**Hand-over after the visit: foam slab handling**

The buyer is an integrator. He fits each machine to one customer's site and may bolt a different gripping tool on for the next. He wants a mobile, hand-guided pneumatic balancing manipulator arm, about 60 a year, in the middle of the price range.

**Work.** One operator moves rigid urethane foam slabs, 2,900 x 1,040 x 170 mm. The usual slab weighs 20 kg and the lightest 15 kg. The rated load is 40 kg. Slabs lie on the floor or on stacks up to 1.4 m high, close together, so only the top face is free. He sets them down flat or on edge, up to 2.2 m from the machine's middle, all round it.

**Site.** Dry hall with foam dust and a level concrete floor. Nothing may be bolted to floor or roof, and the machine changes its workplace often. Standing space is 1.4 m square, clear height 3.6 m, and the mass limit 1,200 kg. Air comes at 5 to 7 bar, mains at 400 V three-phase. The site's fitters maintain the machine and want no programmable control.

**Handling and safety**
- Raising or lowering at 0.25 m/s takes no more than 60 N by hand.
- With the rated load at full reach, the machine resists tipping 1.5 times over.
- If a slab is lost suddenly, the tool jumps no more than 150 mm.
- A failed supply or a torn hose must not drop a slab. It stays held for at least 30 s.
- Letting go of a slab needs both hands, to ISO 13851.

## Design

## What the slab asks of the arm

Lying flat, the slab's centre is 0.40 m from the tool's swivel axis, so the arm must carry moments as well as weight. I estimate tool and pad frame at 59 kg and the forearm at 15 kg.

- **Swivel:** (40 + 59) × 9.81 × 0.40 = 0.39 kN m.
- **Swing at the elbow:** (99 × 1.35 + 15 × 0.4) × 9.81 = 1.4 kN m.
- **Slew:** about 3.5 kN m, with the head's weight behind the column helping.
- **Lift:** 40 kg plus about 97 kg of arm, felt at the tool: 1.34 kN.

## One pressure for every height

| Choice | Option | Result |
|---|---|---|
| Lift | Carriage on a mast, rollers 300 apart | 3.5 / 0.3 = 11.7 kN on each of two contacts; at 0.5 % drag, 117 N by hand. Lost |
| | Parallelogram arm | Forearm stays level, and only pivots turn. Chosen |
| Cylinder | Swinging, pinned 600 below the arm's tail | At the bottom its lever is 236 where balance asks 225: 5 %, or 67 N. Lost |
| | Fixed upright, tail rollers in level slots | Same ratio at every height. Chosen |
| Grip | Side clamps | The edges are not free. Lost |
| | Suction pads | One free face is enough. Chosen |

The link is 1,670 long and its tail 280, a ratio of 5.96. A stroke of 246 lifts the tool 1,467, from 37° below level to 16° above.

The rod must pull 1.34 × 5.96 = 8.0 kN. A 200 bore with a 32 rod has 30,600 mm², so it needs 2.6 bar with 40 kg and about 1.85 bar empty. A 160 bore would need 4.1 bar, too near the 4.5 bar at which the controls shut down.

The rod stands up to 175 behind the tail rollers: 9 kN × 0.175 m = 1.6 kN m of tipping. Four track rollers, 190 apart in height, take it on C45 rails. A floating coupling keeps it off the rod's gland.

## What each axis needs and has

| Axis | Needs | Has |
|---|---|---|
| Slew, full turn | 3.5 kN m | Taper bearings with shoulders 182 apart, under 20 kN of radial load each; spindle 65 with a 24 bore, 132 MPa; brake 360 N m |
| Lift | 8.0 kN | 9.0 kN at the locked limit of 3 bar |
| Swing, ±160° | 1.4 kN m | 45 spindle, 156 MPa; about 24 N m of drag against drifting |
| Swivel, ±162° | 0.39 kN m | 35 spindle with an 18 bore, 100 MPa; about 16 N m of drag |
| Tilt, 90° | 40 × 9.81 × 0.45 = 177 N m, plus about 40 for the frame | Two 50 bore cylinders: 275 N m at 5 bar with the slab upright, where the need is greatest |

Hands move the first four, so they have no motors or gears. In the lower bar, 9 kN × 0.28 m = 2.5 kN m gives about 124 MPa in 60 x 6 square tube.

The tilt blocks are round about their pins, so the frame's cross tube passes them with 25.5, a finger's room, at every angle.

## Standing without floor bolts

A 333 kg ballast plate fills the deck's frame. On four jacks, 1,170 apart, I estimate 1.8 times the overturning moment. Loaded on the castors it would be only about 1.1. A roller valve at each jack therefore cuts the machine's air when that jack is wound up.

## Holding the slab when something fails

Four pads with a free bore of 158 at 0.4 bar pull 4 × 19,600 mm² × 0.04 MPa = 3.1 kN. Air ejectors would lose their vacuum with the shop air, so a mains pump with a 15 l reservoir makes it. A check valve and 3 l of reserve sit on the tool, so the slab should stay held for about 40 s if the long vacuum hose tears. A torn short tube would empty all four pads, so the vacuum valve has a stop at each pad's tube and at the reserve's. It shuts at 60 l/min, and its 1 mm bypass still empties a pad in about 1 s and the reserve in about 20 s.

With the reserve's tube torn, the long hose still feeds all four pads. With a pad's tube torn, the bypass lets in about 7 l/min, where the pump draws 417, and three pads pull 3 × 19,600 mm² × 0.04 MPa = 2.35 kN. Flat, two of them carry the 40 kg, with 196 N of 784 N each. On edge, they need friction of about 0.22. The lift then falls back to its empty pressure, and the speed lock lets the slab sink at 0.04 m/s. As the lock catches the arm, it and the lift push up with at most about 1.8 + 0.95 = 2.75 kN on 137 kg, or 20 N for each kg. For that moment the pads bear twice the slab's weight: about 0.4 kN on each of the two when flat, and friction of about 0.45 on edge. Before release, a test must show that the three pads hold 40 kg through this catch and for 30 s, flat and on edge.

A burst valve and a blocking valve sit at the lift cylinder's only pressure port. A hydraulic speed lock holds 1.55 kN or more at the tool. A lost 40 kg slab pushes up with only 0.39 kN, but a failed piston seal, which the port valves do not cover, drops all that the lift balances: about 0.95 kN empty, and 9.0 / 5.96 = 1.51 kN at most. A lock of half the force would let the arm crash down on someone. At the lock's full 32 kN, its lever bends with 156 MPa, the eye of its foot is pulled with 107 MPa, and its pins, of tempered 42CrMo4, bend with 308 MPa.

All logic is air valves. Stop, or loss of air, blocks the lift, shuts the slew brake and leaves the vacuum on. The two release buttons are 338 apart.

## Pieces at sixty a year

Castings would need patterns for every large piece. Plate, tube and bar need only jigs.

| Family | Material | Process and what it asks |
|---|---|---|
| Deck, column, side plates, tool frame | S235 | Laser-cut or sawn; side plates screwed, the rest mostly welded: flat outlines, few bends |
| Ballast | S235 | Flame-cut, tapped |
| Bars, bosses, housings, slew and swivel spindles | S355 | Sawn or turned; bearing seats finished after welding |
| Pivot pins, swing spindle, piston rod, rails | C45 | Turned or sawn; running surfaces ground |
| Carriage cheeks | 450 HB wear steel | Laser-cut, roller track milled |
| Cylinder caps, barrel, piston | 6061-T6 | Milled or turned; barrel honed, then anodised |
| Covers, control box | DC01 | Laser-cut or punched, then mostly folded or rolled |
| Friction rings | Phenolic laminate | Milled, pressed faces kept |

The head's floor and side plates meet on 12 mm dowels, 110 apart: 3.5 kN m / 0.11 m / 2 = 15.9 kN each, or 141 MPa in shear. The speed lock's full 32 kN pulls on the floor 52 ahead of their middle, which adds 1.7 kN m. The front two then carry 5.2 / 0.11 / 2 + 32 / 4 = about 32 kN each: 280 MPa in the hardened pins, and about 220 MPa on the holes in the 12 mm plates, just under the 235 of S235. As the lock catches a falling arm, at 20 N for each kg, the 3.5 kN m about doubles: (7.0 + 1.7) / 0.11 / 2 + 32 / 4 = about 48 kN each, or 330 MPa on the holes. That fails, so the dowels must be thicker or further apart before release, and the spindles worked out for this catch. The dowels' holes are reamed through plate and floor together, because separate jigs would not match closely enough for two dowels.

Bearings, brake, speed lock, coupling, tilt cylinders, valves, pump, castors, jacks and signs are bought.

## Hoses across turning joints

Air rises through the hollow slew spindle. A lost-motion stop ring allows one full turn and no more, which protects the hose. One 8 mm and four 4 mm tubes run inside lower bar and forearm, with a slack loop at the elbow, and drop through the hollow swivel spindle. The 30 mm vacuum hose is clipped outside. Its clip on the head is about level with the lower pivot, so lifting hardly draws on it.

## Assembly and service

Deck, column and slew unit come first, then the head's floor, far plate, cylinder and near plate. Bars, elbow, forearm and tool follow. Four M10 screws hold the tool, which is the integrator's exchange point. The valve cover comes off without undoing a hose. Slew, swing and swivel have grease nipples.

## Check against the brief

| Target | Verdict |
|---|---|
| 40 kg | To be tested: 8.0 of 9.0 kN, on estimated masses |
| Slab on the floor; 1.4 m stack | Stack met, floor not shown: pad faces from 169 to 1,636 high, and a floor slab's top is at 170. Jacks and weldments can use up that 1 mm, so their scatter must be worked out and the column shortened to suit |
| Flat or on edge | Met, but barely on edge: 90° of tilt, and the slab reaches the floor only if the pads grip it at least 14, plus that scatter, above its middle |
| 2.2 m reach, all round | Met: 2,420 to the swivel axis at the lowest point, handles outward or across |
| 1.4 m square | Met: 1,254 over the jack ears |
| 3.6 m height | Met: about 3.2 m over the raised hose |
| 1,200 kg | To be weighed: first estimate 900, sum of pieces about 1,020 |
| 60 N by hand | To be tested: about 42 N estimated |
| Tipping, 1.5 times | To be tested: 1.8 estimated |
| 150 mm jump | To be tested: about 120 estimated |
| Held for 30 s | To be tested: about 40 s estimated with the long vacuum hose torn; with a pad's tube torn, three pads keep 2.35 kN; with the mains off, about 9 normal litres may leak in, or 18 l/min for 30 s |
| Two-hand release, 15 kg slab | To be tested: the set-down logic needs about 12 kg |
| Exchangeable tool | Met for the mounting only: handles and control box leave with the tool, so another tool needs its own. The buyer must say whether that suits him |
| No programmable control | Met |
| Foam dust | To be tested: the vacuum valve has a filter and the pivots have sealed bearings, but how soon the filter clogs isn't known |
| Frequent moves | To be tested: four 700 kg castors, and about 1.6 times against tipping when empty; the force to push it must be measured |
| Middle price | Not costed: to be priced at 60 a year before release |

**Weak spots**
- The grips follow the tool, from 0.28 to 1.74 m above the floor. Floor slabs make the operator stoop, until the tool gets a second, higher pair of grips with buttons of its own.
- Up to 0.55 m/s at the tool the speed lock runs free, and while it holds it creeps at 0.04 m/s. So a leaking piston seal can still let the arm sink. A sign on each side of the lower bar tells people to keep out from under it, but doesn't stop it. The hazard stays open until the lift has a rod lock that catches this slow sinking too.
- With a slab on, the forearm folds fully only when the slab lies along it.
- A spare side plate or floor must be matched to its set.

design.py (build123d, millimetres) builds the pieces and their assembly, and ends with product, the parts list, where each made piece names the folder of its shop programs. Its other words: bodies: what moves as one, the first standing still; joins: how the copies of a body hold; joints: a tree, each at 0 in the pose drawn; stops: copies that meet at the end of a range; loops: pins that close a linkage; followers: pushed along until they touch; cables: drawn only; order: each copy with the way it comes from, and how far; show: about six seconds of the product at work; along: threaded on before the wire is fixed; pushed: stays until it is moved on; yearly: how many are made in a year; spec: the ratings, loads, sizes and flows of such a product; drives: what moves each axis; tools: tool points with their payload; tolerances: datums, sizes and fits that matter, by piece. Part 1 of 6:

FILE: design.py
"""Hand-guided pneumatic balancing manipulator on a castor base, with a tilting vacuum tool for foam slabs."""

import math
from collections import namedtuple

from build123d import *


# ------------------------------------------------------------------ kinds of feature

LOW = (Align.CENTER, Align.CENTER, Align.MIN)
HIGH = (Align.CENTER, Align.CENTER, Align.MAX)
UP, DOWN, AHEAD, BACK, FAR, NEAR = (0, 0, 1), (0, 0, -1), (1, 0, 0), (-1, 0, 0), (0, 1, 0), (0, -1, 0)
SIDES = (-1, 1)  # near, far
PITCH = {4: 0.7, 5: 0.8, 6: 1, 8: 1.25, 10: 1.5, 12: 1.75, 16: 2, 20: 2.5}  # ISO 261 coarse
CLEAR = {4: 4.5, 5: 5.5, 6: 6.6, 8: 9, 10: 11, 12: 13.5, 16: 17.5, 20: 22}  # ISO 273 medium
G18, G14, G38, G12, G34 = (9.73, 0.907), (13.16, 1.337), (16.66, 1.337), (20.96, 1.814), (26.44, 1.814)  # ISO 228 pipe threads: diameter, pitch
DRILL_POINT, SCREW_SINK = 118, 18.5  # the sink takes ISO 10642 M8
CLINCH_HOLE, RIVET_NUT = 5.4, (7, 9, 11)  # for a self-clinching nut M4; a countersunk rivet nut M5: body, head, length
HOUSING_FIT, SHAFT_FIT = -0.03, -0.02  # bearing seats: ISO 286 N7, and g6, since each load stands still to its spindle
DOWEL_FIT = -0.03  # the hole that keeps an m6 dowel

Drilling = namedtuple("Drilling", "kind d depth at along blind pitch sink")
Thread = namedtuple("Thread", "d pitch start end")  # outside, along z, from its free end
Round = namedtuple("Round", "start outside inside edge bevel", defaults=((), 0.5, 0))  # runs of (diameter, length) up from z = start; bevel: for a weld, atop the bore
BoxTube = namedtuple("BoxTube", "size wall radius")
Tray = namedtuple("Tray", "length width t flanges")  # outside sizes; flanges: side and height; bend radius t
Taper = namedtuple("Taper", "bore od width cup")
Journal = namedtuple("Journal", "d start end")  # a ground stretch of a spindle
Seal = namedtuple("Seal", "bore od width")  # DIN 3760
Valve = namedtuple("Valve", "at length width ports")  # ports: name: (place, direction, tube)
VALVE_T, COLLAR_L = 35, 8
PORT_Z = VALVE_T / 2
Wave = namedtuple("Wave", "bore d t height waves crest trough radius")  # a wave washer as it stands pressed; crest, trough: from a wave's middle


def sin(angle):
    return math.sin(math.radians(angle))


def cos(angle):
    return math.cos(math.radians(angle))


def tan(angle):
    return math.tan(math.radians(angle))


def polar(radius, count, first=0):
    return [(radius * cos(first + 360 * k / count), radius * sin(first + 360 * k / count)) for k in range(count)]


def corners(x, y):
    return [(-x, -y), (x, -y), (x, y), (-x, y)]


def on_level(spots, z):
    return [(x, y, z) for x, y in spots]


def drilled(d, depth, along, spots, blind=False, sink=0):
    return [Drilling("drilled", d, depth, at, along, blind, 0, sink) for at in spots]


def reamed(d, depth, along, spots, blind=False):
    return [Drilling("reamed", d, depth, at, along, blind, 0, 0) for at in spots]


def tapped(size, depth, along, spots, blind=False):
    d, pitch = size if isinstance(size, tuple) else (size, PITCH[size])
    return [Drilling("tapped", d, depth, at, along, blind, pitch, 0) for at in spots]


def pilot(hole):
    """The diameter and the full depth of the drill that starts a hole."""
    if hole.kind == "tapped":
        return round(hole.d - hole.pitch + 0.01, 1), hole.depth + round(2.5 * hole.pitch + 0.5)
    return (round(hole.d - 0.2, 1), hole.depth + 0.5) if hole.kind == "reamed" else (hole.d, hole.depth)


def drill(holes):
    """Cuts holes in the part that is being built; a blind one ends in the drill's point."""
    for hole in holes:
        mouth = Plane(hole.at, z_dir=hole.along)
        with Locations(mouth):
            Cylinder(hole.d / 2, hole.depth, align=LOW, mode=Mode.SUBTRACT)
            if hole.sink:
                Cone(hole.sink / 2, hole.d / 2, (hole.sink - hole.d) / 2, align=LOW, mode=Mode.SUBTRACT)
        if hole.blind:
            d, depth = pilot(hole)
            point = outline((0, 0), (d / 2, 0), (d / 2, depth), (0, depth + d / 2 / tan(DRILL_POINT / 2)))
            revolve(mouth.location * Rot(90, 0, 0) * point, Axis(hole.at, hole.along), mode=Mode.SUBTRACT)


def cut_through(d, spots):
    with Locations(*spots):
        Hole(d / 2)


def outline(*points):
    """A closed sketch through corners (x, y), or (x, y, radius) where they are rounded."""
    with BuildSketch() as sketch:
        Polygon(*[point[:2] for point in points], align=None)
        for x, y, *radius in points:
            if radius:
                fillet(sketch.vertices().sort_by_distance((x, y, 0))[0], radius[0])
    return sketch.sketch


def plate(x0, x1, y0, y1, radius=2):
    return outline((x0, y0, radius), (x1, y0, radius), (x1, y1, radius), (x0, y1, radius))


def lever(a, radius_a, b, radius_b):
    """Two eyes and the straight flanks that touch both."""
    heading = math.degrees(math.atan2(b[1] - a[1], b[0] - a[0]))
    spread = math.degrees(math.acos((radius_a - radius_b) / math.dist(a, b)))

    def rim(centre, radius, angle):
        return centre[0] + radius * cos(heading + angle), centre[1] + radius * sin(heading + angle)

    with BuildSketch() as sketch:
        with BuildLine():
            ThreePointArc(*[rim(a, radius_a, angle) for angle in (spread, 180, -spread)])
            Line(rim(a, radius_a, -spread), rim(b, radius_b, -spread))
            ThreePointArc(*[rim(b, radius_b, angle) for angle in (-spread, 0, spread)])
            Line(rim(b, radius_b, spread), rim(a, radius_a, spread))
        make_face()
    return sketch.sketch


def stepped(start, runs, edge, way, last=0):
    """The (radius, z) corners of turned runs, with a chamfer at each corner that stands out; way: 1 outside, -1 inside; last: a larger one at the top."""
    points, z = [], start
    for k, (d, length) in enumerate(runs):
        for end, other in ((0, k - 1), (1, k + 1)):
            drop = way * (d - runs[other][0]) / 2 if 0 <= other < len(runs) else 2 * edge
            bevel, at = last if last and other == len(runs) else min(edge, drop / 2), z + end * length
            corner = [(d / 2 - way * bevel, at), (d / 2, at + bevel * (1 - 2 * end))] if bevel > 0 else [(d / 2, at)]
            points += corner[::1 - 2 * end]
        z += length
    return points


def length_of(shape):
    return sum(length for _, length in shape.outside)


def half_section(shape):
    """Half of a turned piece's section, in the XZ plane."""
    bore = stepped(shape.start, shape.inside, shape.edge, -1, shape.bevel) or [(0, shape.start), (0, shape.start + length_of(shape))]
    return Plane.XZ * outline(*stepped(shape.start, shape.outside, shape.edge, 1), *bore[::-1])


def lathe_section(*points):
    return Plane.XZ * outline(*points)


def box_section(tube, x=0):
    """A square tube's section, across x."""
    with BuildSketch(Plane.YZ.offset(x)) as sketch:
        RectangleRounded(tube.size, tube.size, tube.radius)
        RectangleRounded(tube.size - 2 * tube.wall, tube.size - 2 * tube.wall, tube.radius - tube.wall, mode=Mode.SUBTRACT)
    return sketch.sketch


def ring_section(d, wall, plane=Plane.XY):
    with BuildSketch(plane) as sketch:
        Circle(d / 2)
        Circle(d / 2 - wall, mode=Mode.SUBTRACT)
    return sketch.sketch


def hexagon(flats, plane=Plane.XY):
    with BuildSketch(plane) as sketch:
        RegularPolygon(flats / 2, 6, major_radius=False)
    return sketch.sketch


def flat_of(tray):
    """The limits of a tray's floor, where its bends begin: x0, x1, y0, y1."""
    halves = (("-x", -tray.length / 2), ("+x", tray.length / 2), ("-y", -tray.width / 2), ("+y", tray.width / 2))
    return [half - math.copysign(2 * tray.t, half) * (side in tray.flanges) for side, half in halves]


def fold(tray):
    """Adds a sheet floor on z = 0 and the flanges that are bent up from it."""
    x0, x1, y0, y1 = flat_of(tray)
    t = tray.t
    extrude(outline((x0, y0), (x1, y0), (x1, y1), (x0, y1)), t, dir=UP)
    for side, height in tray.flanges.items():
        way, along_x = int(side[0] + "1"), side[1] == "x"
        edge = way * (tray.length if along_x else tray.width) / 2
        bend = outline((edge - way * 3 * t, 0), (edge, 0, 2 * t), (edge, height), (edge - way * t, height), (edge - way * t, t, t), (edge - way * 3 * t, t))
        if along_x:
            extrude(Plane.XZ.offset(-y0) * bend, y1 - y0, dir=FAR)
        else:
            extrude(Plane.YZ.offset(x0) * bend, x1 - x0, dir=AHEAD)


def across(y):
    """Stands a flat piece upright, between y and y less its thickness."""
    return Pos(0, y, 0) * Rot(90, 0, 0)


def both_sides(inner, thickness):
    return [across(-inner), across(inner + thickness)]


def facing(at, direction):
    return Plane(at, z_dir=direction).location


def at_mouth(hole, above=0):
    """The place of a screw that goes into a hole, through work that is so thick."""
    return facing(hole.at, -Vector(hole.along)) * Pos(0, 0, above)


def outward(frame):
    """A pivot's two ends: z points out along its axis, to the near and to the far side."""
    return [frame * Rot(90, 0, 0), frame * Rot(-90, 0, 0)]


def valve_screws(valve, at=(0, 0)):
    return [(at[0] + side * (valve.length / 2 - 6), at[1]) for side in SIDES]


def point(frame, x=0, y=0, z=0):
    return [round(v, 4) for v in (frame * Pos(x, y, z)).position]


def heading(frame, direction):
    return [round(v, 6) for v in (frame * Pos(*direction)).position - frame.position]


# ------------------------------------------------------------------ axes and links

SLEW, LIFT, SWING, SWIVEL = 31, -10, -23, -17
HEAD_Z = 1850  # underside of the head
PIVOT_X, UPPER_Z, PIVOT_GAP = 130, 435, 120  # in the head
LOWER_Z = UPPER_Z - PIVOT_GAP
LINK, FOREARM = 1670, 950
TAIL, STROKE = 280, 246
RAM_TOP = 167  # the carriage over the lower pivot, when the flat pads reach a slab on the floor
RAM_BOTTOM = RAM_TOP - STROKE
SWING_LIMIT, TILT_LIMIT = 160, 90
FOREARM_Z, TOOL_Z = 235, 40  # the forearm's middle and the tool's top, above the elbow's upper pin
TILT_X, TILT_Z = 380, -795  # in the tool
PAYLOAD = 40

# ------------------------------------------------------------------ deck

DECK, DECK_T = 1100, 20
DECK_RAIL = BoxTube(50, 3, 6)
CASTOR_H, CASTOR_D, CASTOR_W, CASTOR_TRAIL, CASTOR_PLATE_T = 190, 150, 50, 50, 6
CASTOR_BOLTS = corners(40, 52.5)  # top plate 140 x 110 to EN 12532
CASTOR_SPOTS = corners(445, 432)
CASTOR_HEADINGS = (170, 155, 190, 170)
DECK_Z = CASTOR_H + DECK_RAIL.size + DECK_T
BALLAST, BALLAST_WINDOW = 996, 380  # outweighs the loaded arm 1.8 times on the jacks, and the empty one 1.6 times on the castors
BALLAST_HOLES = tapped(10, 20, UP, [(x + dx, y + dy, 0) for x, y in CASTOR_SPOTS for dx, dy in CASTOR_BOLTS], True)
JACK_AT, JACK_M, JACK_TOP = 585, 16, 240
EAR_T, EAR_R, EAR_ROOT = 20, 42, 120
# a jack that is wound up by 5 lifts the roller of the valve on its ear, and the gate on the deck then shuts the air off
JACK_VALVE = Valve((-27, 0), 50, 24, {"in": ((25, 0, PORT_Z), AHEAD, 4), "out": ((-25, 0, PORT_Z), BACK, 4)})
JACK_LEVER, JACK_ROLLER_D, JACK_ROLLER_GAP = 25, 16, 1
JACK_GATE = Valve((130, 292), 80, 30, {"in": ((14, 0, VALVE_T), UP, 10), "out": ((-14, 0, VALVE_T), UP, 10), "jacks": ((20, 15, 8), FAR, 4), "pilot": ((5, 15, 8), FAR, 4)})
EAR_HOLES = tapped(JACK_M, EAR_T, DOWN, [(0, 0, EAR_T)]) + tapped(5, EAR_T, DOWN, [(JACK_VALVE.at[0], y, EAR_T) for y, _ in valve_screws(JACK_VALVE)])
GROMMET_HOLE, RAIL_WAY_X = 25, 420
DECK_RAIL_WAYS = drilled(GROMMET_HOLE, DECK_RAIL.wall, UP, [(side * RAIL_WAY_X, 0, -DECK_RAIL.size / 2) for side in SIDES])  # the jack valves' tubes run in the rails
HOOP_D, HOOP_WALL, HOOP_SPAN, HOOP_H, HOOP_BEND, HOOP_Y = 32, 2, 760, 705, 80, 380
HOOP_FOOT_T, HOOP_SCREWS = 8, [(0, -36), (0, 36)]
PUMP_X, MOUNT_H = 345, 20
PUMP_MOUNTS = [(x, y) for y in (-150, 160) for x in (-62, 62)]
TANK_AT, TANK_SCREWS, TANK_D, TANK_H = (-15, 385), [(-120, 0), (120, 0)], 200, 540
STARTER_AT, STARTER_SCREWS = (400, 260), [(-58, 0), (58, 0)]
LUG_T = 6  # the feet of reservoir and starter
EARTH_AT, EARTH_WASHER_T, EARTH_LUG_T = (505, 350), 0.7, 0.8  # the frame's own earth screw

# ------------------------------------------------------------------ column

FOOT, FOOT_T, FOOT_CORNER, DRAIN = 520, 20, 50, 100
FOOT_BOLTS = corners(115, 215) + corners(215, 115)
DECK_HOLES = tapped(16, DECK_T, DOWN, on_level(FOOT_BOLTS, DECK_T)) + tapped(8, DECK_T, DOWN, on_level(
    [(side * HOOP_SPAN / 2 + x, HOOP_Y + y) for side in SIDES for x, y in HOOP_SCREWS] + [(PUMP_X + x, y) for x, y in PUMP_MOUNTS]
    + [(TANK_AT[0] + x, TANK_AT[1] + y) for x, y in TANK_SCREWS] + [(STARTER_AT[0] + x, STARTER_AT[1] + y) for x, y in STARTER_SCREWS], DECK_T)
) + tapped(6, DECK_T, DOWN, [(*EARTH_AT, DECK_T)]) + tapped(5, DECK_T, DOWN, on_level(valve_screws(JACK_GATE, JACK_GATE.at), DECK_T))
PIPE_D, PIPE_WALL, PIPE_Z = 165, 5, DECK_Z + FOOT_T
FLANGE_D, FLANGE_T, FLANGE_Z = 235, 18, 1630  # FLANGE_Z: where column and slew housing meet
PIPE_L = FLANGE_Z - FLANGE_T - PIPE_Z
FLANGE_BOLT_R = 100
COLUMN_BOLTS = polar(FLANGE_BOLT_R, 4, 65)
SPIGOT_D, SPIGOT_PLAY = 140, 0.4  # the play outlasts the flange's shrinking in welding
COLUMN_FLANGE = Round(0, [(FLANGE_D, FLANGE_T)], [(SPIGOT_D, FLANGE_T)], 1)
COLUMN_FLANGE_HOLES = tapped(12, FLANGE_T, DOWN, on_level(COLUMN_BOLTS, FLANGE_T))
HOUSING_FLANGE_HOLES = drilled(CLEAR[12], FLANGE_T, DOWN, on_level(COLUMN_BOLTS, FLANGE_T))
RIB_T, RIB_REACH, RIB_H = 10, 270, 740
FILTER_R, FILTER_Z, FILTER_NECK, BRACKET_T = 145, 1205, 40, 5
AIR_ENTRY_Z = 1045
PIPE_HOLES = drilled(GROMMET_HOLE, PIPE_WALL + 2, AHEAD, [(-PIPE_D / 2, 0, AIR_ENTRY_Z - PIPE_Z)])

# ------------------------------------------------------------------ slew unit; heights above the floor

SLEW_BEARING = Taper(65, 100, 23, 17.5)  # ISO 355, 32013
SLEW_SEAL = Seal(80, SLEW_BEARING.od, 10)
SLEW_LOW, SLEW_HIGH = 1588, 1770  # the cups' shoulders
HOUSING_D, HOUSING_BOTTOM, HOUSING_TOP, HOUSING_NECK, RING_SEAT = 146, 1562, 1805, 110, 1790
SLEW_HOUSING = Round(HOUSING_BOTTOM - FLANGE_Z,
                     [(SPIGOT_D - SPIGOT_PLAY, FLANGE_Z + FLANGE_T - HOUSING_BOTTOM), (HOUSING_D, RING_SEAT - FLANGE_Z - FLANGE_T), (HOUSING_NECK, HOUSING_TOP - RING_SEAT)],
                     [(SLEW_BEARING.od + HOUSING_FIT, SLEW_LOW - HOUSING_BOTTOM), (90, SLEW_HIGH - SLEW_LOW), (SLEW_BEARING.od + HOUSING_FIT, HOUSING_TOP - SLEW_HIGH)], 1)
RING_D, RING_T, RING_TAB_R = 160, 15, 109  # the stop ring lies captive under the turning flange's hub
RING_PLAY = 26  # its lost motion each way makes the slew a full turn
RING_PINS, RING_PIN_D, RING_PIN_L, RING_PIN_DEPTH = [(0, side * 63) for side in SIDES], 10, 30, 20  # ISO 8734
# a buffer on each side of the slew's lug and of the swing's tongue takes the loaded arm's 14 J at 0.5 m/s with under 6 kN
STOP_BUFFER_D, STOP_BUFFER_H, STOP_BUFFER_STUD = 25, 12, 6
SLEW_LUG_X, SLEW_LUG_T, SLEW_LUG_L = (82, 110), 20, 52
HUB_H, TOP_FLANGE_T = 29, 15
SLEW_LUG_HOLES = tapped(6, SLEW_LUG_T, DOWN, [(sum(SLEW_LUG_X) / 2, RING_SEAT + RING_T / 2 - HEAD_Z + TOP_FLANGE_T, SLEW_LUG_T)])
GREASE_Z, GREASE_ANGLES, GREASE_THREAD = 1760, (150, 285), (10, 1)  # the nipple, and a plug for the first filling
GREASE_PORTS = [hole for angle in GREASE_ANGLES for hole in tapped(GREASE_THREAD, 10, (-cos(angle), -sin(angle), 0), on_level(polar(HOUSING_D / 2, 1, angle), GREASE_Z - FLANGE_Z), True)]
# the brake hangs under the housing, inside the column: springs shut it with 360 N m, a hand's 100 N at the grips, and air opens it
BRAKE_D, BRAKE_L, BRAKE_HUB_D, BRAKE_HUB_L, BRAKE_SCREWS = 135, 56, 62, 55, polar(60, 6)
STUB_D, STUB_L, KEY, KEY_DEPTH = 45, 62, (45, 14, 9), 5.5  # KEY: length, width, height, to DIN 6885
CIRCLIP_D, CIRCLIP_T, CIRCLIP_SLOT = 42.5, 1.75, 1.85  # DIN 471, 45
BRAKE_HOLES = tapped(6, 14, UP, on_level(BRAKE_SCREWS, SLEW_HOUSING.start), True)
SLEW_HOUSING_HOLES = (reamed(RING_PIN_D + DOWEL_FIT, RING_PIN_DEPTH, DOWN, on_level(RING_PINS, RING_SEAT - FLANGE_Z), True) + BRAKE_HOLES
                      + GREASE_PORTS + [way for port in GREASE_PORTS for way in drilled(5, 30, port.along, [port.at])])
SLEW_NUT = (85, 12)  # KMK 13
# a carrier between housing and brake seals the grease off; old grease and oil leave by its drains, drip off its rim clear of the brake, and fall through the column
SUMP_SEAL, CARRIER_D, CARRIER_H, CARRIER_SPIGOT = Seal(60, 80, 8), 138, 32, (SLEW_BEARING.od - 0.1, 3)
SUMP_D, SUMP_DEPTH, SUMP_DRAIN = 92, 17, 6
SEAL_CARRIER = Round(-CARRIER_H, [(CARRIER_D, CARRIER_H), CARRIER_SPIGOT],
                     [(SLEW_BEARING.od, 4), (70, CARRIER_H - SUMP_DEPTH - SUMP_SEAL.width - 4), (SUMP_SEAL.od, SUMP_SEAL.width), (SUMP_D, SUMP_DEPTH + CARRIER_SPIGOT[1])])
CARRIER_HOLES = drilled(CLEAR[6], CARRIER_H, DOWN, on_level(BRAKE_SCREWS, 0)) + [
    hole for side in SIDES for hole in drilled(SUMP_DRAIN, (CARRIER_D - SUMP_D) / 2 + 1, (0, -side, 0), [(0, side * CARRIER_D / 2, SUMP_DRAIN / 2 + 0.5 - SUMP_DEPTH)])]
SLEW_PILOT, THREAD_START, SPINDLE_BORE = 50, 1549, 24
STUB_TOP = HOUSING_BOTTOM - CARRIER_H + BRAKE_HUB_L - BRAKE_L - HEAD_Z
KEY_Z, CIRCLIP_Z = STUB_TOP - BRAKE_HUB_L / 2, STUB_TOP - BRAKE_HUB_L - CIRCLIP_SLOT
SLEW_THREAD = Thread(SLEW_BEARING.bore, 2, THREAD_START - HEAD_Z, SLEW_LOW - SLEW_BEARING.width + 2 - HEAD_Z)
SLEW_JOURNAL = Journal(SLEW_BEARING.bore + SHAFT_FIT, SLEW_THREAD.end + 2, SLEW_HIGH + SLEW_BEARING.width - HEAD_Z)
SLEW_LAND = Journal(SLEW_SEAL.bore, SLEW_JOURNAL.end, -1)
SLEW_STUB = Journal(STUB_D + SHAFT_FIT, STUB_TOP - STUB_L, STUB_TOP)
SUMP_LAND = Journal(SUMP_SEAL.bore, STUB_TOP, SLEW_THREAD.start)
SLEW_SPINDLE = Round(SLEW_STUB.start, [(SLEW_STUB.d, STUB_L), (SUMP_LAND.d, SUMP_LAND.end - STUB_TOP), (SLEW_JOURNAL.d, SLEW_JOURNAL.end - SUMP_LAND.end),
                                       (SLEW_LAND.d, SLEW_LAND.end - SLEW_LAND.start), (SLEW_PILOT - 0.04, 16)],
                     [(SPINDLE_BORE, SLEW_LAND.end + 16 - STUB_TOP + STUB_L)], 1)
SHRINK_FIT, FLANGE_BEVEL = -0.06, 13  # the flange is shrunk on, and its bevel is welded full: 60 MPa under the loaded arm
SLEW_FLANGE = Round(-TOP_FLANGE_T - HUB_H, [(HOUSING_D, HUB_H), (FLANGE_D, TOP_FLANGE_T)], [(SLEW_LAND.d + SHRINK_FIT, HUB_H + TOP_FLANGE_T)], 1, FLANGE_BEVEL)
HEAD_BOLTS = polar(FLANGE_BOLT_R, 4, 45)
SLEW_FLANGE_HOLES = drilled(CLEAR[12], TOP_FLANGE_T, DOWN, on_level(HEAD_BOLTS, 0))

# ------------------------------------------------------------------ head; x along the arm, z up from its underside

HEAD_HALF, SIDE_T, SIDE_R = 110, 12, 25  # HEAD_HALF: to the side plates' inner faces
HEAD_OUT = HEAD_HALF + SIDE_T
SIDE = [(-385, 65), (-385, 570), (-325, 630), (52, 630), (180, 515), (180, 250), (112, 0), (-335, 0)]
SIDE_RADII = (5, SIDE_R, SIDE_R, SIDE_R, SIDE_R, SIDE_R, 10, SIDE_R)
SPACER_D, SPACER_SPOTS = 30, [(-305, 610), (-350, 555), (0, 606), (-360, 228)]
HEAD_SPACER = Round(-HEAD_HALF, [(SPACER_D, 2 * HEAD_HALF)])
SPACER_HOLES = tapped(10, 22, UP, [(0, 0, -HEAD_HALF)], True) + tapped(10, 22, DOWN, [(0, 0, HEAD_HALF)], True)
FLOOR_X, FLOOR_T = (-120, 106), 25
FLOOR_SCREWS, FLOOR_DOWELS = [(x, FLOOR_T / 2) for x in (-90, 0, 90)], [(x, FLOOR_T / 2) for x in (-45, 65)]
DOWEL_D, DOWEL_L = 12, 40  # ISO 8734; the floor's four carry the arm's 3.5 kN m in shear
# Floor and side plates are a numbered set. After welding they are screwed together, with the plates' bores in line, and the four dowel holes are
# drilled and reamed through plate and floor at once, to the press size. A hand reamer then eases the floor's to H7, so that the plates come off
FLOOR_MATCHED_HOLES = [hole for side in SIDES for hole in reamed(DOWEL_D, DOWEL_L - SIDE_T, (0, -side, 0), [(x, side * HEAD_HALF, z) for x, z in FLOOR_DOWELS], True)]
FLOOR_HOLES = tapped(12, FLOOR_T, DOWN, on_level(HEAD_BOLTS, FLOOR_T)) + FLOOR_MATCHED_HOLES + [
    hole for side in SIDES for hole in tapped(12, 21, (0, -side, 0), [(x, side * HEAD_HALF, z) for x, z in FLOOR_SCREWS], True)]
COVER_T, COVER_START, COVER_END, COVER_NOTCH = 1.5, 8, 150, (44, 46)  # start and end: along the first and the last edge that it covers
COVER_SCREWS = [(0, 45), (0, 265), (0, 470), (2, 60), (2, 300), (3, 120)]  # edge of the side plate, distance along it
SIDE_RIB_X, SIDE_RIB_Z, SIDE_RIB_T = (-105, -25), (440, 595), 10  # on the near side plate, over the valve box
CHIN_EDGE, CHIN_SPAN, CHIN_SCREWS = 5, (35, 245), (50, 220)


def along_edge(k, distance):
    """A point on edge k of the side plates, and the outward normal there."""
    a, b = Vector(*SIDE[k]), Vector(*SIDE[k + 1])
    way = (b - a).normalized()
    return a + way * distance, Vector(-way.Y, way.X, 0)


def edge_holes(spots):
    return [hole for k, distance in spots for at, normal in [along_edge(k, distance)] for hole in tapped(4, 9, tuple(-normal), [(at.X, at.Y, SIDE_T / 2)], True)]


# lift cylinder: 200 bore, with the tie-rod square of ISO 15552
CYLINDER_X, BORE, BARREL_WALL = -270, 200, 6
CAP, TOP_CAP_Z, TOP_CAP_T, BOTTOM_CAP_T, CAP_SPIGOT = 2 * HEAD_HALF, 55, 40, 30, 4
PISTON_T, PISTON_WEB, OVERTRAVEL = 36, 10, 10  # the buffers give 7 at most, so the piston never strikes a cap
BARREL_L = PISTON_T + STROKE + 2 * (OVERTRAVEL + CAP_SPIGOT)
CAP_TOP = TOP_CAP_Z + TOP_CAP_T
CAP_CORNER, CAP_SPIGOT_D = 6, BORE - 0.2
SEAL_GROOVE = (4, 2.3)  # for the O-ring 200 x 3: width, depth
TIE_RODS, TIE_D, TIE_GRIP, TIE_TAIL = corners(87.5, 87.5), 16, 22, 22
TIE_ROD = Round(-BARREL_L - BOTTOM_CAP_T - TIE_TAIL, [(TIE_D, BARREL_L + BOTTOM_CAP_T + TIE_TAIL + TIE_GRIP)], edge=1)
TIE_THREADS = [Thread(TIE_D, PITCH[TIE_D], TIE_ROD.start, TIE_ROD.start + 30), Thread(TIE_D, PITCH[TIE_D], TIE_GRIP, -4)]
ROD_D, ROD_END_D, GLAND_BORE, GLAND_DEPTH, ROD_SEAL_W = 32, 20, 42, 32, 8  # rod seal 32 x 42 x 7 to ISO 5597
GLAND_T, GLAND_SCREWS = 8, polar(29, 4, 45)
GLAND = Round(ROD_SEAL_W - GLAND_DEPTH, [(GLAND_BORE - 0.03, GLAND_DEPTH - ROD_SEAL_W), (74, GLAND_T)], [(ROD_D + 0.05, GLAND_DEPTH - ROD_SEAL_W + GLAND_T)])
GLAND_HOLES = drilled(CLEAR[6], GLAND_T, DOWN, on_level(GLAND_SCREWS, GLAND_T))
BUFFER_D, BUFFER_H, CHEEK_Y, CHEEK_T = 30, 30, 70, 15
LOW_BUFFERS = [(-15, side * (CHEEK_Y + CHEEK_T / 2)) for side in SIDES]  # under the carriage's cheeks
CAP_SCREWS, CAP_DOWEL = [(15, TOP_CAP_T / 2), (55, TOP_CAP_T / 2)], (-55, TOP_CAP_T / 2)
PORT_X, PORT_DEPTH, BURST_DEPTH, BURST_L = -74, 30, 13, 14  # the burst valve lies deep in the port, behind the blocking valve
TOP_CAP_HOLES = (tapped(TIE_D, TIE_GRIP + 3, UP, on_level(TIE_RODS, 0), True) + tapped(6, 15, DOWN, on_level(GLAND_SCREWS, TOP_CAP_T), True)
                 + tapped(8, 22, DOWN, on_level(LOW_BUFFERS, TOP_CAP_T), True)
                 + tapped(G12, PORT_DEPTH, AHEAD, [(-CAP / 2, 0, TOP_CAP_T / 2)], True) + drilled(14, CAP / 2 + PORT_X + 10, AHEAD, [(-CAP / 2, 0, TOP_CAP_T / 2)], True)
                 + drilled(14, CAP_SPIGOT + TOP_CAP_T / 2 - 2, UP, [(PORT_X, 0, -CAP_SPIGOT)], True)
                 + [hole for side in SIDES for hole in tapped(12, 21, (0, -side, 0), [(x, side * CAP / 2, z) for x, z in CAP_SCREWS], True)
                    + reamed(DOWEL_D, DOWEL_L - SIDE_T, (0, -side, 0), [(CAP_DOWEL[0], side * CAP / 2, CAP_DOWEL[1])], True)])
BOTTOM_CAP_HOLES = drilled(CLEAR[TIE_D], BOTTOM_CAP_T, DOWN, on_level(TIE_RODS, 0)) + tapped(G12, BOTTOM_CAP_T + CAP_SPIGOT, DOWN, [(0, 0, CAP_SPIGOT)])
BARREL = Round(-BARREL_L, [(BORE + 2 * BARREL_WALL, BARREL_L)], [(BORE, BARREL_L)], 0.3)
PISTON_LOWEST = TOP_CAP_Z - BARREL_L + CAP_SPIGOT + OVERTRAVEL
PISTON = Round(-PISTON_T, [(BORE - 0.8, PISTON_T)], [(60, PISTON_T - PISTON_WEB), (ROD_END_D, PISTON_WEB - 1.5), (25, 1.5)], 0.3)
PISTON_GROOVES = [(185, -16, 10), (BORE - 3, -31, 10)]  # lip seal, wear band: diameter, z, width

# carriage; z from the middle of its slots
ROLLER_D, ROLLER_W, ROLLER_STUD, TRACK = 35, 19.5, 16, 35.3  # stud track roller KR 35 to ISO 7063
GUIDE_X, GUIDE_ROLLERS, ROLLER_WASHER_T = -200, (-85, 105), 3
RAIL_Z = CAP_TOP + BUFFER_H
CHEEK_X, CHEEK_Z, SLOT_END, SLOT_MOUTH = (-328, -72), (RAIL_Z - LOWER_Z - RAM_BOTTOM, 130), -155, 5
RAIL_W, RAIL_T, RAIL_L = 25, 20, 490
RAIL_XS = [GUIDE_X + side * (TRACK + RAIL_W) / 2 for side in SIDES]
RAIL_SCREWS = (40, 180, 320, 460)
RAIL_HOLES = drilled(CLEAR[8], RAIL_T, DOWN, [(x, 0, RAIL_T / 2) for x in RAIL_SCREWS], sink=SCREW_SINK)
# the rod pulls the carriage through a floating joint, so the rollers take all of its tipping moment and the gland none
ROD_PITCH, ROD_TIP, ROD_NUT_Z, THIN_NUT_H = 1.5, 34, 4, 10  # M20 x 1.5; ROD_TIP and ROD_NUT_Z: from the rod's shoulder
COUPLING_D, COUPLING_L, COUPLING_FLOAT, COUPLING_NECK, COUPLING_STUD = 50, 52, 1.25, 12, 36
ROD_LOWEST = CAP_TOP + 18  # its shoulder
COUPLING_Z = ROD_NUT_Z + THIN_NUT_H
BLOCK_OVER_ROD = COUPLING_Z + COUPLING_L + COUPLING_NECK + THIN_NUT_H
BLOCK_W, BLOCK_H, BLOCK_Z = 60, 50, ROD_LOWEST + BLOCK_OVER_ROD - LOWER_Z - RAM_BOTTOM
BLOCK_SCREWS = (-15, 15)
BLOCK_HOLES = tapped((ROD_END_D, ROD_PITCH), BLOCK_H, DOWN, [(0, 0, BLOCK_H / 2)]) + [
    hole for side in SIDES for hole in tapped(12, 23, (0, -side, 0), [(x, side * CHEEK_Y, 0) for x in BLOCK_SCREWS], True)]
BAR_W, BAR_H, BAR_X = 40, 25, SPACER_SPOTS[0][0]
BAR_TOP = SPACER_SPOTS[0][1] - SPACER_D / 2 - BUFFER_H - (LOWER_Z + RAM_TOP)
BAR_SCREWS, TOP_BUFFER_Y = (-10, 10), 40
BAR_HOLES = tapped(8, BAR_H, DOWN, [(0, side * TOP_BUFFER_Y, BAR_H / 2) for side in SIDES]) + [
    hole for side in SIDES for hole in tapped(8, 17, (0, -side, 0), [(x, side * CHEEK_Y, 0) for x in BAR_SCREWS], True)]
CHEEK_HOLES = (reamed(ROLLER_STUD, CHEEK_T, DOWN, [(GUIDE_X, z, CHEEK_T) for z in GUIDE_ROLLERS])
               + drilled(CLEAR[12], CHEEK_T, DOWN, [(CYLINDER_X + x, BLOCK_Z + BLOCK_H / 2, CHEEK_T) for x in BLOCK_SCREWS])
               + drilled(CLEAR[8], CHEEK_T, DOWN, [(BAR_X + x, BAR_TOP - BAR_H / 2, CHEEK_T) for x in BAR_SCREWS]))
ROD_L = ROD_LOWEST - PISTON_LOWEST - PISTON_T  # between its shoulders
PISTON_ROD = Round(-PISTON_T, [(ROD_END_D - 0.02, PISTON_T), (ROD_D - 0.05, ROD_L), (ROD_END_D - 0.02, ROD_TIP)], edge=1)
ROD_THREADS = [Thread(ROD_END_D, PITCH[ROD_END_D], PISTON_ROD.start, 3 - PISTON_WEB), Thread(ROD_END_D, ROD_PITCH, ROD_L + ROD_TIP, ROD_L + 2.5)]

# valve box on the near side plate
BOX_AT, BOX_L, BOX_H, BOX_DEPTH = (-155, 229), 300, 405, 200
FACET, FACET_ANGLE, BOX_LAP, BOX_PLAY = 50, 30, 30, 0.5  # the cover's two upright corners are faceted, and its front laps the panel's wall
FACET_RISE = FACET * tan(FACET_ANGLE)
# the cover's outside, seen from above: along the head, and in from its face
BOX_PATH = [(-BOX_L / 2, BOX_DEPTH - BOX_PLAY), (-BOX_L / 2, FACET_RISE), (FACET - BOX_L / 2, 0), (BOX_L / 2 - FACET, 0), (BOX_L / 2, FACET_RISE), (BOX_L / 2, FACET_RISE + BOX_LAP)]
# every hose and tube leaves through the panel, so the cover comes off alone
VALVE_PANEL = Tray(BOX_L - 2 * (COVER_T + BOX_PLAY), BOX_H - 2 * COVER_T, 2, {"+x": BOX_DEPTH - 32, "-y": BOX_DEPTH - 4, "+y": 24})
LOUVRE, LOUVRE_YS, LOUVRE_OUT = (50, 12, 5), (-137, -114, -91, -68), 82  # length, width, height; y points down
LID_SCREW_XS, LID_SCREW_OUT, LAP_SCREW_YS, LAP_SCREW_OUT = (-80, 80), 15, (-150, 150), 153  # OUT: from the side plate
BULKHEAD_AT, BULKHEAD_M = (-272, 100), 24  # along the head, out from the side plate
PILOT_EXITS, PILOT_OUT = (205, 165), 60
FEED_AT, FEED_D = (-45, 100), 40
DISTRIBUTOR = Valve((-80, 205), 90, 24, {"in": ((24, -12, PORT_Z), NEAR, 10), "main": ((-10, -12, PORT_Z), NEAR, 10), "empty": ((-24, 12, PORT_Z), FAR, 4), "hold": ((10, 12, PORT_Z), FAR, 4),
                                         "tool": ((-20, 0, VALVE_T), UP, 8)})
PRECISION_REGULATOR = Valve((-185, 240), 84, 64, {"in": ((18, -32, PORT_Z), NEAR, 10), "out": ((-18, -32, PORT_Z), NEAR, 16), "pilot": ((0, 32, PORT_Z), FAR, 4)})
SET_REGULATOR = Valve(None, 52, 36, {"in": ((-9, -18, PORT_Z), NEAR, 4), "out": ((9, -18, PORT_Z), NEAR, 4)})
EMPTY_SET, LIMIT_SET = (-265, 365), (-135, 365)
SHUTTLE_VALVE = Valve((-200, 365), 44, 20, {"empty": ((-9, -10, PORT_Z), NEAR, 4), "out": ((9, -10, PORT_Z), NEAR, 4), "load": ((0, 0, VALVE_T), UP, 4)})
HOLD_VALVE = Valve((-55, 320), 60, 24, {"in": ((-15, -12, PORT_Z), NEAR, 4), "block": ((5, -12, PORT_Z), NEAR, 4), "brake": ((17, -12, PORT_Z), NEAR, 4), "run": ((-10, 0, VALVE_T), UP, 4)})
LOWERING_VALVE = Valve((-235, 140), 100, 50, {"in": ((32, 25, PORT_Z), FAR, 16), "out": ((-24, 0, VALVE_T), UP, 16), "pilot": ((28, 0, VALVE_T), UP, 4),
                                              "bleed": ((41, -25, PORT_Z), NEAR, 6), "sense": ((28, -25, PORT_Z), NEAR, 4)})
BLEED_VALVE = Valve((-135, 82), 50, 24, {"in": ((-25, 0, PORT_Z), BACK, 6)})
SET_DOWN_VALVE = Valve((-125, 50), 76, 24, {"in": ((-38, 0, PORT_Z), BACK, 4), "out": ((15, 0, VALVE_T), UP, 4)})
PANEL_SCREWS = ([spot for valve in (DISTRIBUTOR, PRECISION_REGULATOR, SHUTTLE_VALVE, HOLD_VALVE, LOWERING_VALVE, BLEED_VALVE, SET_DOWN_VALVE) for spot in valve_screws(valve, valve.at)]
                + [spot for at in (EMPTY_SET, LIMIT_SET) for spot in valve_screws(SET_REGULATOR, at)])
PANEL_HOLES = (drilled(CLINCH_HOLE, VALVE_PANEL.t, NEAR, [(x, VALVE_PANEL.width / 2, LID_SCREW_OUT) for x in LID_SCREW_XS])
               + drilled(CLINCH_HOLE, VALVE_PANEL.t, BACK, [(VALVE_PANEL.length / 2, y, LAP_SCREW_OUT) for y in LAP_SCREW_YS]))
PANEL_CUTS = (drilled(BULKHEAD_M + 1, VALVE_PANEL.t, FAR, [(BULKHEAD_AT[0] - BOX_AT[0], -VALVE_PANEL.width / 2, BULKHEAD_AT[1])])
              + drilled(GROMMET_HOLE, VALVE_PANEL.t, BACK, [(VALVE_PANEL.length / 2, z - BOX_AT[1], PILOT_OUT) for z in PILOT_EXITS]))
# the corners that the facets take off the panel's lower flange: along the head, out from the side plate
PANEL_FACETS = [[(side * half, wall), (side * half, top), (side * (half - (top - wall) / tan(FACET_ANGLE)), top)]
                for half, wall, top in [(VALVE_PANEL.length / 2, VALVE_PANEL.flanges["+x"], VALVE_PANEL.flanges["-y"])] for side in SIDES]
LID_CUTS = drilled(CLEAR[4], COVER_T, DOWN, [(x + BOX_PLAY, BOX_DEPTH - LID_SCREW_OUT, COVER_T) for x in LID_SCREW_XS])
COVER_CUTS = drilled(CLEAR[4], COVER_T, BACK, [(BOX_L / 2, y, BOX_DEPTH - LAP_SCREW_OUT) for y in LAP_SCREW_YS])

PIN_D, COLLAR_D, COLLAR_PROUD = 25, 32, 0.1  # the washers clamp the collars and inner rings, not the plates
CYLINDER_SCREWS = [(CYLINDER_X + x, TOP_CAP_Z + z) for x, z in CAP_SCREWS]
SIDE_DOWELS = [*FLOOR_DOWELS, (CYLINDER_X + CAP_DOWEL[0], TOP_CAP_Z + CAP_DOWEL[1])]
HEAD_CLIPS = [(-60, 304)]  # level with the lower pivot, so that the lift hardly draws on the hose
COVER_EDGE_HOLES, CHIN_EDGE_HOLES = edge_holes(COVER_SCREWS), edge_holes([(CHIN_EDGE, distance) for distance in CHIN_SCREWS])
SIDE_HOLES = (reamed(COLLAR_D, SIDE_T, DOWN, [(PIVOT_X, z, SIDE_T) for z in (LOWER_Z, UPPER_Z)]) + reamed(DOWEL_D + DOWEL_FIT, SIDE_T, DOWN, on_level(SIDE_DOWELS, SIDE_T))
              + drilled(CLEAR[12], SIDE_T, DOWN, on_level(FLOOR_SCREWS + CYLINDER_SCREWS, SIDE_T)) + drilled(CLEAR[10], SIDE_T, DOWN, on_level(SPACER_SPOTS, SIDE_T))
              + tapped(8, SIDE_T, DOWN, [(x, RAIL_Z + z, SIDE_T) for x in RAIL_XS for z in RAIL_SCREWS]) + COVER_EDGE_HOLES + CHIN_EDGE_HOLES)
SIDE_MATCHED_HOLES = [hole for hole in SIDE_HOLES if hole.at[:2] in FLOOR_DOWELS]
NEAR_SIDE_HOLES = SIDE_HOLES + tapped(5, SIDE_T, DOWN, on_level(PANEL_SCREWS, SIDE_T))
FAR_SIDE_HOLES = SIDE_HOLES + tapped(6, SIDE_T, DOWN, on_level(HEAD_CLIPS, SIDE_T))

# ------------------------------------------------------------------ parallelogram

LOWER_TUBE, UPPER_TUBE = BoxTube(60, 6, 8), BoxTube(50, 3, 6)
LOWER_CUT, UPPER_CUT = 22, 26  # from a pivot to the sawn end
# Both bars are bored after welding, in one fixture, to LINK between centres within 0.05: the swing axis then stands plumb within 0.05 degrees.
BOSS_D, BOSS_BORE, COLLAR_T, ELBOW_HALF = 70, 46, 3, 38  # COLLAR_T: how far a collar, put in from outside, stands into the fork
PIVOT_OD, PIVOT_W, PIVOT_SPHERE = 52, 23, 44  # sealed spherical roller bearing 22205-2RS: with the forearm across, 21 kN at the elbow
VACUUM_D, CLIP_REACH = 30, 26
BAR_CLIPS, BAR_CLIP_Y, BAR_TUBE_HOLES, BAR_TUBE_Y = (510, 900, 1300), -10, (200, 1420), -7
BAR_WAYS = drilled(GROMMET_HOLE, LOWER_TUBE.wall, UP, [(x, BAR_TUBE_Y, -LOWER_TUBE.size / 2) for x in BAR_TUBE_HOLES])
LOWER_BAR_HOLES = tapped(6, LOWER_TUBE.wall, UP, [(x, BAR_CLIP_Y, -LOWER_TUBE.size / 2) for x in BAR_CLIPS]) + BAR_WAYS
DOUBLER_X, DOUBLER_T = (60, 320), 8  # under the lower bar's root, where the tubes enter
UPPER_BAR_HOLES = drilled(4, UPPER_TUBE.wall, UP, [(LINK - 100, 0, -UPPER_TUBE.size / 2)])  # vent
SIGN, SIGN_X = (300, 40, 0.5), 1100  # on each side of the lower bar; SIGN: length, height, thickness
TAIL_Y, TAIL_T = 52, 15
TAIL_HOLES = reamed(ROLLER_STUD, TAIL_T, DOWN, [(-TAIL, 0, TAIL_T)])
PIN_WASHER_T = 5
Clevis = namedtuple("Clevis", "pin slot width groove clip")  # clip: outside and thickness, to DIN 6799
REAR_CLEVIS, ROD_CLEVIS = Clevis(12, 32, 60, 9, (18.5, 1.1)), Clevis(16, 16, 32, 12, (23, 1.3))

# A hydraulic speed lock stands between the head's floor and a lever on the lower bar. It runs free up to 0.55 m/s at the tool; above that it
# brakes with 1.55 kN or more there, up or down, and lets the arm creep at 0.04 m/s. A lost slab moves the tool about 0.12 m; after a lost pressure the arm sinks on at the creep
LOCK_Y, LOCK_LUG_T, LOCK_ARM, LOCK_ANGLE = 14, 15, 85, 10  # LOCK_ANGLE: the lever, under the line of the tail
LOCK_FOOT_X, LOCK_FOOT_H, LOCK_EYE_R, LOCK_ROOT_R, LOCK_LEVER_R = 62, 28, 18, 30, 40
LOCK_CLOSED, LOCK_STROKE, LOCK_D, LOCK_BORE, LOCK_ROD, LOCK_BARREL, LOCK_GLAND, LOCK_THROAT = 218, 90, 60, 50, 20, (24, 164), 20, 44
LOCK_FOOT_HOLES = reamed(ROD_CLEVIS.pin, LOCK_LUG_T, DOWN, [(0, LOCK_FOOT_H, LOCK_LUG_T)])
LOCK_LEVER_HOLES = reamed(ROD_CLEVIS.pin, LOCK_LUG_T, DOWN, [(-LOCK_ARM, 0, LOCK_LUG_T)])


def boss_shape(half):
    seat = PIVOT_W + 1
    reach = half - COLLAR_T + 1
    return Round(-reach, [(BOSS_D, 2 * reach)], [(PIVOT_OD + HOUSING_FIT, seat), (BOSS_BORE, 2 * (reach - seat)), (PIVOT_OD + HOUSING_FIT, seat)])


def sleeve_shape(half):
    """Its middle lies in the boss's bore, in line for the pin; its ends touch the inner rings only."""
    reach = half - COLLAR_T - PIVOT_W
    return Round(-reach, [(COLLAR_D, 3), (BOSS_BORE - 1, 2 * reach - 6), (COLLAR_D, 3)], [(PIN_D + 1, 2 * reach)], 1)


def pin_shape(half):
    reach = half + SIDE_T - 0.25
    return Round(-reach, [(PIN_D - 0.01, 2 * reach)], edge=1)


def pin_holes(pin):
    return tapped(10, 23, UP, [(0, 0, pin.start)], True) + tapped(10, 23, DOWN, [(0, 0, -pin.start)], True)


HEAD_BOSS, ELBOW_BOSS = boss_shape(HEAD_HALF), boss_shape(ELBOW_HALF)
HEAD_SLEEVE, ELBOW_SLEEVE = sleeve_shape(HEAD_HALF), sleeve_shape(ELBOW_HALF)
HEAD_PIN, ELBOW_PIN = pin_shape(HEAD_HALF), pin_shape(ELBOW_HALF)
PIVOT_COLLAR = Round(0, [(COLLAR_D - 0.02, COLLAR_T + SIDE_T + COLLAR_PROUD)], [(PIN_D + 0.01, COLLAR_T + SIDE_T + COLLAR_PROUD)])
HEAD_WASHER = Round(0, [(44, PIN_WASHER_T)], [(10.5, PIN_WASHER_T)], 1)
ELBOW_WASHER = Round(0, [(40, PIN_WASHER_T)], [(10.5, PIN_WASHER_T)], 1)

# ------------------------------------------------------------------ elbow and forearm; z from the elbow's upper pin

ELBOW_X, ELBOW_Z, WEB_T = (-45, 50), (-160, 90), 10
ELBOW_CHEEK_HOLES = reamed(COLLAR_D, SIDE_T, DOWN, [(0, z, SIDE_T) for z in (0, -PIVOT_GAP)])
SWING_SQUARE, SWING_CORNER, ELBOW_TOP_T, SWING_FLANGE_T, SWING_SPIGOT = 116, 6, 15, 14, 86
SWING_SEAT = ELBOW_Z[1] + ELBOW_TOP_T
SWING_SCREWS = corners(46, 46)
ELBOW_TOP_HOLES = tapped(10, ELBOW_TOP_T, DOWN, on_level(SWING_SCREWS, ELBOW_TOP_T))
SWING_BEARING, SWING_NUT = Taper(45, 75, 20, 15.5), (65, 10)  # ISO 355, 32009, and KMK 9
SWING_LOW, SWING_HIGH, SWING_BOTTOM, SWING_TOP, SWING_STOP_Z, SWING_GREASE_Z = 113, 151, 92, 180, 147, 131
SWING_SEAL, SWING_BARREL = Seal(55, SWING_BEARING.od, 8), 90

SWING_HOUSING = Round(SWING_BOTTOM, [(SWING_SPIGOT, SWING_SEAT - SWING_BOTTOM), (160, SWING_FLANGE_T), (SWING_BARREL, SWING_STOP_Z - SWING_SEAT - SWING_FLANGE_T), (SWING_SPIGOT, SWING_TOP - SWING_STOP_Z)],
                      [(SWING_BEARING.od + HOUSING_FIT, SWING_LOW - SWING_BOTTOM), (66, SWING_HIGH - SWING_LOW), (SWING_BEARING.od + HOUSING_FIT, SWING_TOP - SWING_HIGH)])
SWING_HOUSING_HOLES = drilled(CLEAR[10], SWING_FLANGE_T, DOWN, on_level(SWING_SCREWS, SWING_SEAT + SWING_FLANGE_T)) + tapped(GREASE_THREAD, 13, NEAR, [(0, SWING_BARREL / 2, SWING_GREASE_Z)])
SWING_STOP_D, SWING_STOP_T, SWING_PEG_R, PEG_D, PEG_L = 110, 25, 88, 22, 45
SWING_LUG = round(SWING_PEG_R * sin(180 - SWING_LIMIT) - PEG_D / 2 - STOP_BUFFER_H, 1)  # half the tongue's width
SWING_BUFFER_X = round(SWING_PEG_R * cos(SWING_LIMIT))
# a wave washer presses a pinned ring under the spindle's disc with 1600 N: 24 N m of drag, where the bars' twist and half a degree off level ask 19
WAVE_WASHER = Wave(88, 108, 1.5, 5, 4, 7, 27, 20)  # it is 6.7 high when free
DRAG_PIN_X, DRAG_PIN_D, DRAG_PIN_L, DRAG_PIN_DEPTH = -62, 6, 20, 10  # ISO 8734
SWING_STOP_HOLES = (tapped(6, 2 * SWING_LUG, NEAR, [(SWING_BUFFER_X, SWING_LUG, SWING_STOP_T / 2)])
                    + reamed(DRAG_PIN_D + DOWEL_FIT, DRAG_PIN_DEPTH, DOWN, [(DRAG_PIN_X, 0, SWING_STOP_T)], True))
FOREARM_TUBE, FOREARM_BACK, FOREARM_CUT, FOREARM_CAP_T = LOWER_TUBE, -38, 26, 4
PAD_T, PAD_X, PAD_HALF, PAD_PILOT = 10, (-50, 107), 52, 30
PAD_Z = FOREARM_Z - FOREARM_TUBE.size / 2 - PAD_T
PAD_SCREWS = corners(25, 41)
FOREARM_PAD_HOLES = drilled(CLEAR[8], PAD_T, DOWN, on_level(PAD_SCREWS, PAD_T)) + drilled(PEG_D + 0.2, PAD_T, DOWN, [(SWING_PEG_R, 0, PAD_T)])
STOP_PEG = Round(-PEG_L, [(PEG_D, PEG_L + PAD_T - 2)], edge=1)
SWING_END, SWING_DISC_T = 80, 12
SWING_THREAD = Thread(SWING_BEARING.bore, 1.5, SWING_END, SWING_LOW - SWING_BEARING.width + 2)
SWING_JOURNAL = Journal(SWING_BEARING.bore + SHAFT_FIT, SWING_THREAD.end + 2, SWING_HIGH + SWING_BEARING.width)
SWING_LAND = Journal(SWING_SEAL.bore, SWING_JOURNAL.end, PAD_Z - SWING_DISC_T)
SWING_SPINDLE = Round(SWING_END, [(SWING_JOURNAL.d, SWING_JOURNAL.end - SWING_END), (SWING_LAND.d, SWING_LAND.end - SWING_LAND.start), (112, SWING_DISC_T), (PAD_PILOT - 0.3, 6)], edge=1)
DRAG_RING_Z = SWING_STOP_Z + SWING_STOP_T + WAVE_WASHER.height
DRAG_RING_T, DRAG_RING_BORE, DRAG_PIN_HOLE = SWING_LAND.end - DRAG_RING_Z, SWING_SPIGOT + 0.4, DRAG_PIN_D + 0.5
SWING_SPINDLE_HOLES = tapped(8, SWING_DISC_T, DOWN, on_level(PAD_SCREWS, PAD_Z))
FOREARM_CLIPS, FOREARM_CLIP_Z, FOREARM_EXIT = (230, 620), -16, 800
FOREARM_HOLES = (tapped(6, FOREARM_TUBE.wall, NEAR, [(x, FOREARM_TUBE.size / 2, FOREARM_CLIP_Z) for x in FOREARM_CLIPS])
                 + drilled(GROMMET_HOLE, FOREARM_TUBE.wall, DOWN, [(FOREARM_EXIT, 0, FOREARM_TUBE.size / 2)]))

# ------------------------------------------------------------------ swivel and tool; z from the tool frame's top

SWIVEL_BEARING, SWIVEL_NUT = Taper(35, 62, 18, 14), (52, 8)  # ISO 355, 32007, and KMK 7
SWIVEL_D, SWIVEL_BOTTOM, SWIVEL_TOP, SWIVEL_LOW, SWIVEL_HIGH = 76, 155, 231, 185, 211
SWIVEL_BOSS = Round(SWIVEL_BOTTOM, [(SWIVEL_D, SWIVEL_TOP - SWIVEL_BOTTOM)],
                    [(SWIVEL_BEARING.od + HOUSING_FIT, SWIVEL_LOW - SWIVEL_BOTTOM), (54, SWIVEL_HIGH - SWIVEL_LOW), (SWIVEL_BEARING.od + HOUSING_FIT, SWIVEL_TOP - SWIVEL_HIGH)])
SWIVEL_STOP, SWIVEL_STOP_T = (20, 44), 12  # a plate on the boss meets the tongue of the spindle's collar; they bear 270 N m
SWIVEL_LIMIT = round(180 - 2 * math.degrees(math.atan(SWIVEL_STOP_T / SWIVEL_D)))
SWIVEL_SEAL, SWIVEL_SEAL_Z, SWIVEL_GREASE_Z = Seal(48, SWIVEL_BEARING.od, 8), 158, 198
# a wave washer on the collar presses a pinned ring under the boss with 1600 N: 16 N m of drag, where the flat slab and half a degree off level ask 10.5
SWIVEL_WAVE = Wave(49, 72, 1, 4, 4, 4, 14, 10)  # it is 5 high when free
SWIVEL_RING_D, SWIVEL_RING_T, SWIVEL_RING_BORE, SWIVEL_RING_EAR = SWIVEL_D - 2, 5, SWIVEL_SEAL.bore + 0.4, 10
SWIVEL_COLLAR_T, SWIVEL_TONGUE, SWIVEL_PIN_X, SWIVEL_PIN_D, SWIVEL_PIN_L = 10, 54, 45, 5, 18  # the pin is to ISO 8734
SWIVEL_COLLAR_Z = SWIVEL_BOTTOM - SWIVEL_RING_T - SWIVEL_WAVE.height - SWIVEL_COLLAR_T  # the welding jig sets its top face from the bearing's shoulder
SWIVEL_COLLAR_HOLES = reamed(SWIVEL_PIN_D + DOWEL_FIT, SWIVEL_COLLAR_T, DOWN, [(SWIVEL_PIN_X, 0, SWIVEL_COLLAR_T)])
SWIVEL_RING_HOLES = drilled(SWIVEL_PIN_D + 0.3, SWIVEL_RING_T, DOWN, [(SWIVEL_PIN_X, 0, SWIVEL_RING_T)])
SWIVEL_BOSS_HOLES = tapped(GREASE_THREAD, 12, NEAR, [(0, SWIVEL_D / 2, SWIVEL_GREASE_Z)])
SWIVEL_CAP_H, SWIVEL_CAP_SPIGOT = 16, 3  # it covers the nut, which stands proud of the boss for the spanner and the key
SWIVEL_CAP_BORE = 59  # the room that the cage of a 32007 asks
SWIVEL_CAP = Round(-SWIVEL_CAP_SPIGOT, [(SWIVEL_BEARING.od + 0.04, SWIVEL_CAP_SPIGOT), (SWIVEL_D - 4, SWIVEL_CAP_H)],
                   [(SWIVEL_CAP_BORE, SWIVEL_CAP_SPIGOT + SWIVEL_CAP_H - FOREARM_CAP_T), (GROMMET_HOLE, FOREARM_CAP_T)])
HUB_D, HUB_T, TOOL_FLANGE_T, HUB_PILOT, SHAFT_D, SWIVEL_END = 110, 15, 12, 40, SWIVEL_SEAL.bore, 240
HUB_SCREWS = polar(44, 4, 45)
HUB_HOLES = tapped(10, HUB_T, DOWN, on_level(HUB_SCREWS, HUB_T))
TOOL_FLANGE_HOLES = drilled(CLEAR[10], TOOL_FLANGE_T, DOWN, on_level(HUB_SCREWS, TOOL_FLANGE_T))
SWIVEL_SHOULDER = SWIVEL_LOW - SWIVEL_BEARING.width
SWIVEL_THREAD = Thread(SWIVEL_BEARING.bore, 1.5, SWIVEL_END, SWIVEL_HIGH + SWIVEL_BEARING.width - 2)
SWIVEL_JOURNAL = Journal(SWIVEL_BEARING.bore + SHAFT_FIT, SWIVEL_SHOULDER, SWIVEL_THREAD.end - 2)
SWIVEL_LAND = Journal(SHAFT_D, HUB_T + TOOL_FLANGE_T, SWIVEL_SHOULDER)
SWIVEL_SPINDLE = Round(HUB_T - 5, [(HUB_PILOT - 0.3, TOOL_FLANGE_T + 5), (SHAFT_D, SWIVEL_LAND.end - SWIVEL_LAND.start), (SWIVEL_JOURNAL.d, SWIVEL_END - SWIVEL_SHOULDER)],
                       [(18, SWIVEL_END - HUB_T + 5)], 1)

TOOL_TUBE = BoxTube(40, 3, 5)
TOOL_HALF = TOOL_TUBE.size / 2
POST_X, POST_Y, POST_CAP_T, BEAM_ANGLE, BEAM_ROOT, NOSE_T = 418, 285, 3, 30, -32, 4
BEAM_L = (POST_X - TOOL_HALF - BEAM_ROOT) / cos(BEAM_ANGLE)
BEAM_Y = POST_Y - (POST_X - BEAM_ROOT) * tan(BEAM_ANGLE)
TILT_BLOCK_L, TILT_BLOCK_H = POST_X + TOOL_HALF - TILT_X, 40  # from the pin; its nose is round about the pin, so the gap to the frame tube never closes
POST_L = -POST_CAP_T - TILT_Z - TILT_BLOCK_H / 2
TILT_PIN_D = 20
TILT_BLOCK_HOLES = reamed(TILT_PIN_D, TOOL_TUBE.size, NEAR, [(0, TOOL_HALF, 0)]) + tapped(8, TILT_BLOCK_H / 2, UP, [(0, 0, -TILT_BLOCK_H / 2)])
MANIFOLD_X, MANIFOLD_W, MANIFOLD_H, GALLERY_Z, HOSE_X, VACUUM_VALVE_X = (308, 436), 60, 45, 27, 385, 340
MANIFOLD_SCREWS = [(POST_X, -12), (POST_X, 12)]
